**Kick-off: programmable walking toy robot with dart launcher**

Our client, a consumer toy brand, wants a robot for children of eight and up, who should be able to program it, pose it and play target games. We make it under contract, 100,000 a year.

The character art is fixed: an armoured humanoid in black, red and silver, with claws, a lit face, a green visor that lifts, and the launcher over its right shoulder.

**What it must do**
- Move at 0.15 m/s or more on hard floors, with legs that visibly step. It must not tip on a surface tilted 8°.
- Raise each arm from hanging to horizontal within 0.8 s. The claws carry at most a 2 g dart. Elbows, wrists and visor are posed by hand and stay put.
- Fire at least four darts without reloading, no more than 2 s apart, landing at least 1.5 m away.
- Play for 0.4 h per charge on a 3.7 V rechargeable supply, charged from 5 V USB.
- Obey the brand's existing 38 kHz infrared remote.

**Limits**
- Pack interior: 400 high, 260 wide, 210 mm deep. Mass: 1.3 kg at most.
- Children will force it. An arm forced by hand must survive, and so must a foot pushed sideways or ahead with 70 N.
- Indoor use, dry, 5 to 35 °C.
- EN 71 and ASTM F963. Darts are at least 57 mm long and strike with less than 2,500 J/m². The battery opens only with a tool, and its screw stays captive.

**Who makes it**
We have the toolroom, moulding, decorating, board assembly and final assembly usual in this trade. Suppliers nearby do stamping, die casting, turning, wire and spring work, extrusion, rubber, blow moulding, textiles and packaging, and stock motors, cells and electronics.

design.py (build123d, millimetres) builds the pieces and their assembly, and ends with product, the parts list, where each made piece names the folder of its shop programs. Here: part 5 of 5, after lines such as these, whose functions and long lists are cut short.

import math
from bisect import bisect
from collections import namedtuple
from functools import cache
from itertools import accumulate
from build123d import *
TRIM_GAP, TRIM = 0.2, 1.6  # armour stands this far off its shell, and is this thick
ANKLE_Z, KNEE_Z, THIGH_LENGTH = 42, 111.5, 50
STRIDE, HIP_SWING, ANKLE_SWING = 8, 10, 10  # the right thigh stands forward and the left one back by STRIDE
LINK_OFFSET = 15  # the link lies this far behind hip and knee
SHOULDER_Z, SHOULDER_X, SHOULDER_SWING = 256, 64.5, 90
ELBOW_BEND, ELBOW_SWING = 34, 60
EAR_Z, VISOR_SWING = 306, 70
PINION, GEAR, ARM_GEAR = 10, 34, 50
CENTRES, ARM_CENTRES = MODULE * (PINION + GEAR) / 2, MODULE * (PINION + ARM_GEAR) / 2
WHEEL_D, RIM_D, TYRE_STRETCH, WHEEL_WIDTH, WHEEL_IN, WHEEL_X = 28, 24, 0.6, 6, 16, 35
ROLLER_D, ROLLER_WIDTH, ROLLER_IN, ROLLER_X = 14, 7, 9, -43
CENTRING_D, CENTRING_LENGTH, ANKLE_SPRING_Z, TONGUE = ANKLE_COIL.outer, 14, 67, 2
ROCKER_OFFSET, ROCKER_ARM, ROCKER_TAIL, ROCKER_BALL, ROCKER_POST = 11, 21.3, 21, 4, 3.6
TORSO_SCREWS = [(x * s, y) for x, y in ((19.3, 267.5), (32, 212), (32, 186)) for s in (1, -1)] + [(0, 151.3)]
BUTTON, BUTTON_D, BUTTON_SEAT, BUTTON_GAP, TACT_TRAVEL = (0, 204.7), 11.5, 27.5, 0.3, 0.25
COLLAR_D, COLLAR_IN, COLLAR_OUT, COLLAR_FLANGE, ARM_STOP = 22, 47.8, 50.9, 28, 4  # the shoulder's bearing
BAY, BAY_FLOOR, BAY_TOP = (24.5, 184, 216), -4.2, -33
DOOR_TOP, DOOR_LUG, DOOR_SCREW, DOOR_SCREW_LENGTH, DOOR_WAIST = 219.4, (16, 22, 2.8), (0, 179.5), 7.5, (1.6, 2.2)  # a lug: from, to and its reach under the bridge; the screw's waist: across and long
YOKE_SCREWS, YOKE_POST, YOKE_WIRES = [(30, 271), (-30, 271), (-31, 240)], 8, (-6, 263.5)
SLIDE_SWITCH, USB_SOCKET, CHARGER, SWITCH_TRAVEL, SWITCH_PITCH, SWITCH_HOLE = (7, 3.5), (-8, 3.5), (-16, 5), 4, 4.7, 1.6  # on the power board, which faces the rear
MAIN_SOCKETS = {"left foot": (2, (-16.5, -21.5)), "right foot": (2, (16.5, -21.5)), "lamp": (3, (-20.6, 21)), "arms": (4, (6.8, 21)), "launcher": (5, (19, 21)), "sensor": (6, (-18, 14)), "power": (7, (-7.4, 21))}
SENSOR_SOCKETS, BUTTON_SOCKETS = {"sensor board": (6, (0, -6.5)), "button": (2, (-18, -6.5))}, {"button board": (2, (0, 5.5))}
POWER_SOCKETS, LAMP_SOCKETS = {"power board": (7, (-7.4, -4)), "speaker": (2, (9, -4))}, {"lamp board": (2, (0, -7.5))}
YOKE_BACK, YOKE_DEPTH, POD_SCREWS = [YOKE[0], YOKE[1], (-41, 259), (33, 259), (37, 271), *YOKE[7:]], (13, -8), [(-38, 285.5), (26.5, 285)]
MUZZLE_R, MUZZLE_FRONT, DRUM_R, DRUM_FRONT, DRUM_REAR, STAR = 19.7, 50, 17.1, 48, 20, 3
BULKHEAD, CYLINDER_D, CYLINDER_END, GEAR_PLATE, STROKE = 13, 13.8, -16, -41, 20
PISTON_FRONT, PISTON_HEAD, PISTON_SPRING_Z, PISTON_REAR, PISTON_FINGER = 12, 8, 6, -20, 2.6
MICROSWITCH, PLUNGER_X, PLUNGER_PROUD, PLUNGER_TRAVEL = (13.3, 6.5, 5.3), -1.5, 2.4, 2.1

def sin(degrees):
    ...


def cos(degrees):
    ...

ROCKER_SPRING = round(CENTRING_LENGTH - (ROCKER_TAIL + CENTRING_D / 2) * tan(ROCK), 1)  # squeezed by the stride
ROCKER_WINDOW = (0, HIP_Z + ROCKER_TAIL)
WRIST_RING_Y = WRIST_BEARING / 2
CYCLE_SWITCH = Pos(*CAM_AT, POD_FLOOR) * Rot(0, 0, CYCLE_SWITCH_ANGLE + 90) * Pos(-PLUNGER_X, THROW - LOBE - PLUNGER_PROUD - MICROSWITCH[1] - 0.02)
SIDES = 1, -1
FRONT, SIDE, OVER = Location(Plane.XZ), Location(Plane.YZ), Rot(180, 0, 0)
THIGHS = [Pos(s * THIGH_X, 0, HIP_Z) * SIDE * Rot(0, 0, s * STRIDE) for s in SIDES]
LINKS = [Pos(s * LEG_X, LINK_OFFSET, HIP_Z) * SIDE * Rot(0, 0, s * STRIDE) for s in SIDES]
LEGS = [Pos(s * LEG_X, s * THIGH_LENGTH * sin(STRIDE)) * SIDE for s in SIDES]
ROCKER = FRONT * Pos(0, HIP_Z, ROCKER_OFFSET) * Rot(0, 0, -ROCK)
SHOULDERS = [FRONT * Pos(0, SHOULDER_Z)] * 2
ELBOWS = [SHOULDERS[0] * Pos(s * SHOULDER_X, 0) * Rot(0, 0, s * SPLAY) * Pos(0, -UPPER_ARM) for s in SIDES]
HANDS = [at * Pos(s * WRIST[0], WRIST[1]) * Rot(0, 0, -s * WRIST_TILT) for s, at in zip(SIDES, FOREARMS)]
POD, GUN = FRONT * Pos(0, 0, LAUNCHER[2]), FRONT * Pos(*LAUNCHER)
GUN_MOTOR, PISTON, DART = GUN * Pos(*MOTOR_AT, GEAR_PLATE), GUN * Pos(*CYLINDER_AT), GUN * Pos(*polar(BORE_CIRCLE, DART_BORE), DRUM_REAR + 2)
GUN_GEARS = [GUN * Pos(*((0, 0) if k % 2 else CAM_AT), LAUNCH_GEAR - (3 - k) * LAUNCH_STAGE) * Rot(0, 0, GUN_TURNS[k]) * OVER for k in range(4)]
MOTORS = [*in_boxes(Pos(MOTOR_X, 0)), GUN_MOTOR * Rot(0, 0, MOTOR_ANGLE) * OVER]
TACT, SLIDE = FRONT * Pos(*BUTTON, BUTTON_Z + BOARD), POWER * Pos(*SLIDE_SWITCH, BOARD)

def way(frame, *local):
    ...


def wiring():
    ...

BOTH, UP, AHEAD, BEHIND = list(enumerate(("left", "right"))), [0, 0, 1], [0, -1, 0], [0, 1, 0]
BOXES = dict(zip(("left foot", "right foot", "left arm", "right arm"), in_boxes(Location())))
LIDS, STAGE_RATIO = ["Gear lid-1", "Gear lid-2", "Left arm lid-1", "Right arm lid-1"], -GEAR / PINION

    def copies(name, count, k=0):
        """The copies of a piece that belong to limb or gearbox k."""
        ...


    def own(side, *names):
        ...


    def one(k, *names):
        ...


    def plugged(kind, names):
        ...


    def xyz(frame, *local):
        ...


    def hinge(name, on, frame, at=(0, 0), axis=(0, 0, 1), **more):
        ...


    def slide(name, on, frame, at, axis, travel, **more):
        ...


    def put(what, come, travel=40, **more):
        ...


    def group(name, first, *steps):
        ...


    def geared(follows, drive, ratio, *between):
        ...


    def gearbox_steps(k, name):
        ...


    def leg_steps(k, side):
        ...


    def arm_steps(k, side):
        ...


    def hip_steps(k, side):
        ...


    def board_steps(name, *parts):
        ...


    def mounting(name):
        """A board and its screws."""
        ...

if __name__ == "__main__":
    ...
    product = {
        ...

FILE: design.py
        "joints": [
            *(joint for k, side in BOTH for joint in (
                hinge(f"{side} hip", "torso", THIGHS[k], range=[-HIP_SWING - SIDES[k] * STRIDE, HIP_SWING - SIDES[k] * STRIDE], lifted=True),
                hinge(f"{side} link", "torso", LINKS[k]),
                hinge(f"{side} knee", f"{side} hip", LEGS[k], (0, KNEE_Z)),
                hinge(f"{side} ankle", f"{side} knee", LEGS[k], (0, ANKLE_Z), range=[-ANKLE_SWING, ANKLE_SWING], lifted=True),
                hinge(f"{side} wheels", f"{side} ankle", LEGS[k], (WHEEL_X, WHEEL_D / 2)),
                hinge(f"{side} rollers", f"{side} ankle", LEGS[k], (ROLLER_X, ROLLER_D / 2)),
                hinge(f"{side} shoulder", "torso", SHOULDERS[k], (SIDES[k] * COLLAR_OUT, 0), (-1, 0, 0), range=[0, SHOULDER_SWING]),
                hinge(f"{side} arm output", "torso", BOXES[f"{side} arm"], axis=(0, 0, -SIDES[k])),
                hinge(f"{side} elbow", f"{side} shoulder", ELBOWS[k], axis=(-1, 0, 0), range=[-ELBOW_BEND, ELBOW_SWING - ELBOW_BEND], holds_by=[f"Elbow ring-{2 * k + 1}", *own(side, "forearm front")]),
                hinge(f"{side} wrist", f"{side} elbow", HANDS[k], (0, WRIST_RING_Y), (0, 1, 0), holds_by=[f"Wrist ring-{k + 1}", *own(side, "forearm front")]))),
            *(hinge(f"{name} {part}", name.replace("foot", "ankle") if k < 2 else "torso", box, (n * CENTRES, 0), (0, 0, (1, -1, -1, 1)[k]))
              for k, (name, box) in enumerate(BOXES.items()) for n, part in enumerate(("gear 1", "gear 2", "rotor"), 1)),
            hinge("rocker", "torso", ROCKER),
            hinge("visor", "torso", Pos(0, 0, EAR_Z), axis=(1, 0, 0), range=[0, VISOR_SWING], holds_by=["Visor ring-1", "Visor-1"]),
            *(hinge(name, "torso", at) for name, at in zip(("cam", "launcher gear 1", "launcher gear 2", "launcher gear 3", "launcher rotor"), (*GUN_GEARS, MOTORS[4]))),
            hinge("drum", "torso", GUN, (0, 0, DRUM_REAR)),
            slide("piston", "torso", PISTON, (0, 0), (0, 0, -1), STROKE),
            slide("dart", "drum", DART, (0, 0), (0, 0, 1), DRUM_FRONT - DRUM_REAR, loose=True),
            slide("plunger", "torso", GUN * CYCLE_SWITCH, (PLUNGER_X, MICROSWITCH[1], MICROSWITCH[2] / 2), (0, -1, 0), PLUNGER_TRAVEL),
            slide("button", "torso", TACT, (0, 0, 5), (0, 0, -1), BUTTON_GAP + TACT_TRAVEL),
            slide("contact", "torso", TACT, (0, 0, 5), (0, 0, -1), TACT_TRAVEL),
            slide("switch", "torso", SLIDE, (0, 0, 8), (1, 0, 0), SWITCH_TRAVEL),
        ],
        "stops": [
            *(stop for k, side in BOTH for stop in (
                *({"joint": f"{side} hip", "at": end - SIDES[k] * STRIDE, "between": [*own(side, "thigh inner"), "Link axle-1"]} for end in (-HIP_SWING, HIP_SWING)),
                {"joint": f"{side} ankle", "at": -ANKLE_SWING, "between": [*own(side, "shin outer"), f"Instep {side}-{k + 1}"]},
                {"joint": f"{side} ankle", "at": ANKLE_SWING, "between": own(side, "shin outer", "foot outer")},
                *({"joint": f"{side} shoulder", "at": end, "between": [*own(side, f"shoulder {half}"), "Torso front-1"]} for end, half in ((0, "front"), (SHOULDER_SWING, "back"))),
                {"joint": f"{side} elbow", "at": -ELBOW_BEND, "between": [*own(side, "forearm front"), f"Upper arm left-{k + 1}"]},
                {"joint": f"{side} elbow", "at": ELBOW_SWING - ELBOW_BEND, "between": [*own(side, "forearm back"), f"Upper arm left-{k + 1}"]})),
            *({"joint": "visor", "at": end, "between": ["Visor-1", "Left ear cap-1"]} for end in (0, VISOR_SWING)),
        ],
        "loops": [loop for k, side in BOTH for loop in (
            {"between": [f"{side} link", f"{side} knee"], "at": xyz(LEGS[k], LINK_OFFSET, KNEE_Z), "axis": [1, 0, 0]},
            {"type": "slot", "between": [f"{side} hip", "rocker"], "at": xyz(ROCKER, SIDES[k] * ROCKER_ARM, 0), "axis": [1, 0, 0], "along": way(THIGHS[k], 1, 0, SIDES[k] * ROCKER_OFFSET / ROCKER_ARM)})],
        "couples": [
            *(geared(f"{side} arm output", f"{side} shoulder", -ARM_GEAR / PINION, f"Pinion-{k + 6}", f"Arm gear-{k + 1}") for k, side in BOTH),
            *(couple for k, name in enumerate(BOXES) for couple in (
                geared(f"{name} gear 1", name.replace("foot", "wheels").replace("arm", "arm output"), STAGE_RATIO, f"Step gear-{2 * k + 1}", f"Output gear-{k + 1}"),
                geared(f"{name} gear 2", f"{name} gear 1", STAGE_RATIO, *copies("Step gear", 2, k)[::-1]),
                geared(f"{name} rotor", f"{name} gear 2", STAGE_RATIO, f"Pinion-{k + 1}", f"Step gear-{2 * k + 2}"))),
            geared("launcher gear 1", "cam", STAGE_RATIO, "Long step gear-1", "Cam gear-1"), geared("launcher gear 2", "launcher gear 1", STAGE_RATIO, "Step gear-9", "Long step gear-1"),
            geared("launcher gear 3", "launcher gear 2", STAGE_RATIO, "Step gear-10", "Step gear-9"), geared("launcher rotor", "launcher gear 3", STAGE_RATIO, "Pinion-5", "Step gear-10"),
        ],
        "followers": [
            {"joint": "piston", "between": ["Piston-1", "Cam-1"], "toward": -1},
            {"joint": "drum", "between": ["Drum-1", "Index crank-1"], "pushed": True},
            {"joint": "plunger", "between": ["Microswitch plunger-1", "Cam gear-1"], "toward": -1},
            {"joint": "contact", "between": ["Tact switch button-1", "Power button-1"], "toward": -1},
        ],
        "springs": [
            {"copy": "Piston spring-1", "from": ["torso", xyz(PISTON, 0, 0, GEAR_PLATE)], "to": ["piston", xyz(PISTON, 0, 0, PISTON_SPRING_Z)]},
            *({"copy": f"Ankle spring-{k + 1}", "from": [f"{side} knee", xyz(LEGS[k], -CENTRING_LENGTH / 2, ANKLE_SPRING_Z)], "to": [f"{side} ankle", xyz(LEGS[k], CENTRING_LENGTH / 2, ANKLE_SPRING_Z)], "window": True} for k, side in BOTH),
            {"copy": "Rocker spring-1", "from": ["torso", xyz(FRONT, CENTRING_LENGTH / 2, ROCKER_WINDOW[1], ROCKER_OFFSET)], "to": ["rocker", xyz(FRONT, CENTRING_LENGTH / 2 - ROCKER_SPRING, ROCKER_WINDOW[1], ROCKER_OFFSET)], "window": True},
        ],
        "rolls": {"along": AHEAD, "wheels": [[f"{side} {joint}", f"{piece}-{2 * k + 1}"] for k, side in BOTH for joint, piece in (("wheels", "Tyre"), ("rollers", "Roller"))]},
        # 1 mN m at 4500 rpm, at 88 % a stage, through 39.3 : 1 to the wheels, 196.5 : 1 to the shoulders (whose clutch slips at the peak) and 133.6 : 1 to the cam.
        # Hips, knees and ankles have no motor: the feet, both running but one at most a fifth slower, and swapped at each step, swing the legs. The controller ramps the wheels at 0.5 m/s2; the robot would tip at 1.9 (or at 11 degrees).
        # The piston's spring presses with 7 to 11 N, and gives the 0.65 g dart 7 m/s (0.016 J). It asks 0.06 N m of the cam (greased nylon on acetal, friction 0.1), and 0.09 dry.
        "drives": [
            *({"joint": f"{side} wheels", "by": one(k, "Motor", "Motor shaft"), "rated": 0.027, "peak": 0.054, "speed": 685} for k, side in BOTH),
            *({"joint": f"{side} shoulder", "by": one(k + 2, "Motor", "Motor shaft"), "rated": 0.115, "peak": 0.15, "speed": 137} for k, side in BOTH),
            {"joint": "cam", "by": one(4, "Motor", "Motor shaft"), "rated": 0.08, "peak": 0.16, "speed": 202},
        ],
        "tools": [{"on": f"{side.capitalize()} finger-1", "at": xyz(HANDS[k], -8 * SIDES[k], -36), "payload_kg": 0.002} for k, side in BOTH],  # it carries nothing but darts
        # Supply: the cell gives 3.7 V and up to 8.5 A through its XH plug (6 A) to the main board, and there through a resettable fuse that holds 3 A and a
        # MOSFET (20 A) to all loads: 2.8 A with every motor at its rated load and the sound on, 4.9 A with all five stalled. The slide switch, which cuts all drives, works that MOSFET.
        # Main board: four H-bridges and one half bridge of MOSFETs (4 A) drive and brake the motors (0.5 A, 0.9 A stalled) through PH contacts (2 A) of their own ("left foot", "right foot",
        # "arms", "launcher"). The controller reads a shunt under each: it stops a motor that is stalled for 0.3 s, and finds each arm's zero by running it onto its stop at half
        # voltage, under the clutch's torque; from there the arms' moves are timed. It lights the face lamp ("lamp", 20 mA), reads the launcher's microswitch ("launcher"), the
        # power button ("sensor", "button") and the infrared receiver, and pulses the two emitters ("sensor").
        # Power board ("power", 0.35 A): USB gives 5 V and 0.25 A to the charger; a voice chip with 170 s of sound drives the speaker ("speaker", 0.3 A).
        # The cell's protection board cuts off on overcharge, deep discharge, a short and, by its thermistor, heat. The remote control is a product of its own. Four more darts lie in the pack.
        # Motors, speaker and microswitch come with their leads and plugs on. Every plug passes the holes on its way, and goes in while the back lies open.
        "cables": wiring(),
        "order": [
            *(group(f"wheel {n}", f"Wheel-{n}", put(f"Tyre-{n}", [1, 0, 0])) for n in range(1, 5)),
            *(step for k, name in enumerate(BOXES) for step in gearbox_steps(k, name)),
            *(step for k, side in BOTH for step in leg_steps(k, side) + arm_steps(k, side)),
            group("legs", "Hip block-1", put(["Hip pin-1", "Link axle-1"], [1, 0, 0], 90), put("Rocker-1", AHEAD), *(step for k, side in BOTH for step in hip_steps(k, side))),
            group("arms", "Shoulder axle-1", *(put(f"@{side} {what}", [SIDES[k], 0, 0], 70) for what in ("arm gearbox", "arm") for k, side in BOTH)),
            board_steps("Main", "Cell socket-1"), board_steps("Sensor", "Infrared receiver-1"), board_steps("Button", ["Tact switch-1", "Tact switch button-1"]), board_steps("Power", ["Slide switch-1", "Slide switch lever-1"], "Charging socket-1", "Charger-1"), board_steps("Lamp"),
            group("face", "Helmet front-1", put("Mouthpiece-1", AHEAD), put("Face lens-1", BEHIND), *mounting("Lamp"), put(plugged("Plug", LAMP_SOCKETS), BEHIND)),
            group("visor", "Visor-1", *(put(what, [SIDES[k], 0, 0]) for k, side in BOTH for what in (one(k, "Visor ring"), own(side, "ear cap"))), put("Hose-1", [1, 0, 0])),
            group("head", "Helmet back-1", put("@visor", AHEAD), put("@face", AHEAD, 60), put(copies("Helmet screw", 3), BEHIND)),
            group("chest", "Torso front-1", put(["Chest plate-1", "Emblem-1", "Left belly insert-1", "Right belly insert-1"], AHEAD), put(copies("Chest screw", 3), BEHIND), put([*copies("Port window", 3), "Power button-1"], BEHIND),
                  *mounting("Sensor"), *mounting("Button"), put(plugged("Plug", SENSOR_SOCKETS | BUTTON_SOCKETS), BEHIND)),
            group("door", "Battery door-1", put("Cell tape-1", AHEAD)),
            group("cam", "Cam shaft-1", put("Cam-1", AHEAD)),
            group("piston", "Piston-1", put("Piston cup-1", AHEAD)),
            group("mechanism", "Air cylinder-1", put("Nozzle-1", AHEAD), put("Drum axle-1", BEHIND, 60), put("@cam", BEHIND), put("@piston", BEHIND, 80), put("Piston spring-1", BEHIND, 60),
                  put(one(4, "Motor", "Motor shaft"), BEHIND), put("Gear plate-1", BEHIND), put(copies("Gear plate screw", 2), BEHIND), put("Pinion-5", BEHIND),
                  *(put(gear, BEHIND) for gear in ("Step gear-10", "Step gear-9", "Long step gear-1", "Cam gear-1")), put("Index crank-1", AHEAD), put("Drum-1", AHEAD)),
            group("launcher", "Pod rear-1", put(["Microswitch-1", "Microswitch plunger-1"], AHEAD, 70), put("@mechanism", AHEAD, 70), put("Muzzle ring-1", AHEAD), put("Pod front-1", AHEAD, 60), put(copies("Pod screw", 2), BEHIND)),
            group("dart", "Dart stem-1", put("Dart cup-1", AHEAD)),
            {"put": ["Torso back-1"]}, put("Speaker-1", AHEAD), *mounting("Power"), put(plugged("Plug", POWER_SOCKETS), AHEAD),
            put("@arms", AHEAD, 80), *mounting("Main"), put("@legs", AHEAD, 80), put("Rocker spring-1", AHEAD), put("@head", AHEAD, 60),
            put("@launcher", BEHIND, 90), put([f"Pod screw-{len(POD_SCREWS) + n}" for n in range(1, len(YOKE_SCREWS) + 1)], BEHIND), put(plugged("Plug", MAIN_SOCKETS), AHEAD),
            put("@chest", AHEAD, 80), put(copies("Torso screw", len(TORSO_SCREWS)), BEHIND, 60), put("Cell plug-1", BEHIND), put("Cell-1", BEHIND),
            put("@door", [0, round(sin(25), 3), round(-cos(25), 3)], 60, turn={"at": xyz(FRONT, 0, DOOR_TOP, BAY_TOP - TRIM), "axis": [1, 0, 0], "angle": 25}), put("Door screw-1", BEHIND), put("@dart", AHEAD),
        ],
        "show": [
            {"light": True, "move": {"roll": 150, "left hip": -2 * STRIDE, "right shoulder": 35, "cam": 240}, "seconds": 1.2, "steady": True},
            {"move": {"roll": 300, "left hip": 0, "right shoulder": 0, "left shoulder": 35, "cam": 480}, "seconds": 1.2, "steady": True},
            {"move": {"left shoulder": SHOULDER_SWING, "right shoulder": SHOULDER_SWING, "left elbow": -ELBOW_BEND, "right elbow": -ELBOW_BEND, "visor": VISOR_SWING, "left wrist": 60, "right wrist": -60, "cam": 720}, "seconds": 1.2, "steady": True},
            {"move": {"cam": 1060}, "seconds": 1.7, "steady": True},
            {"move": {"cam": 1080, "dart": DRUM_FRONT - DRUM_REAR}, "seconds": 0.1, "steady": True},
            {"move": {"left shoulder": 0, "right shoulder": 0, "left elbow": 0, "right elbow": 0, "visor": 0, "left wrist": 0, "right wrist": 0}, "seconds": 1},
        ],
        "spec": {"grams": 1000, "size": [230, None, 350], "volts": 3.7, "run_hours": 0.4},
    }
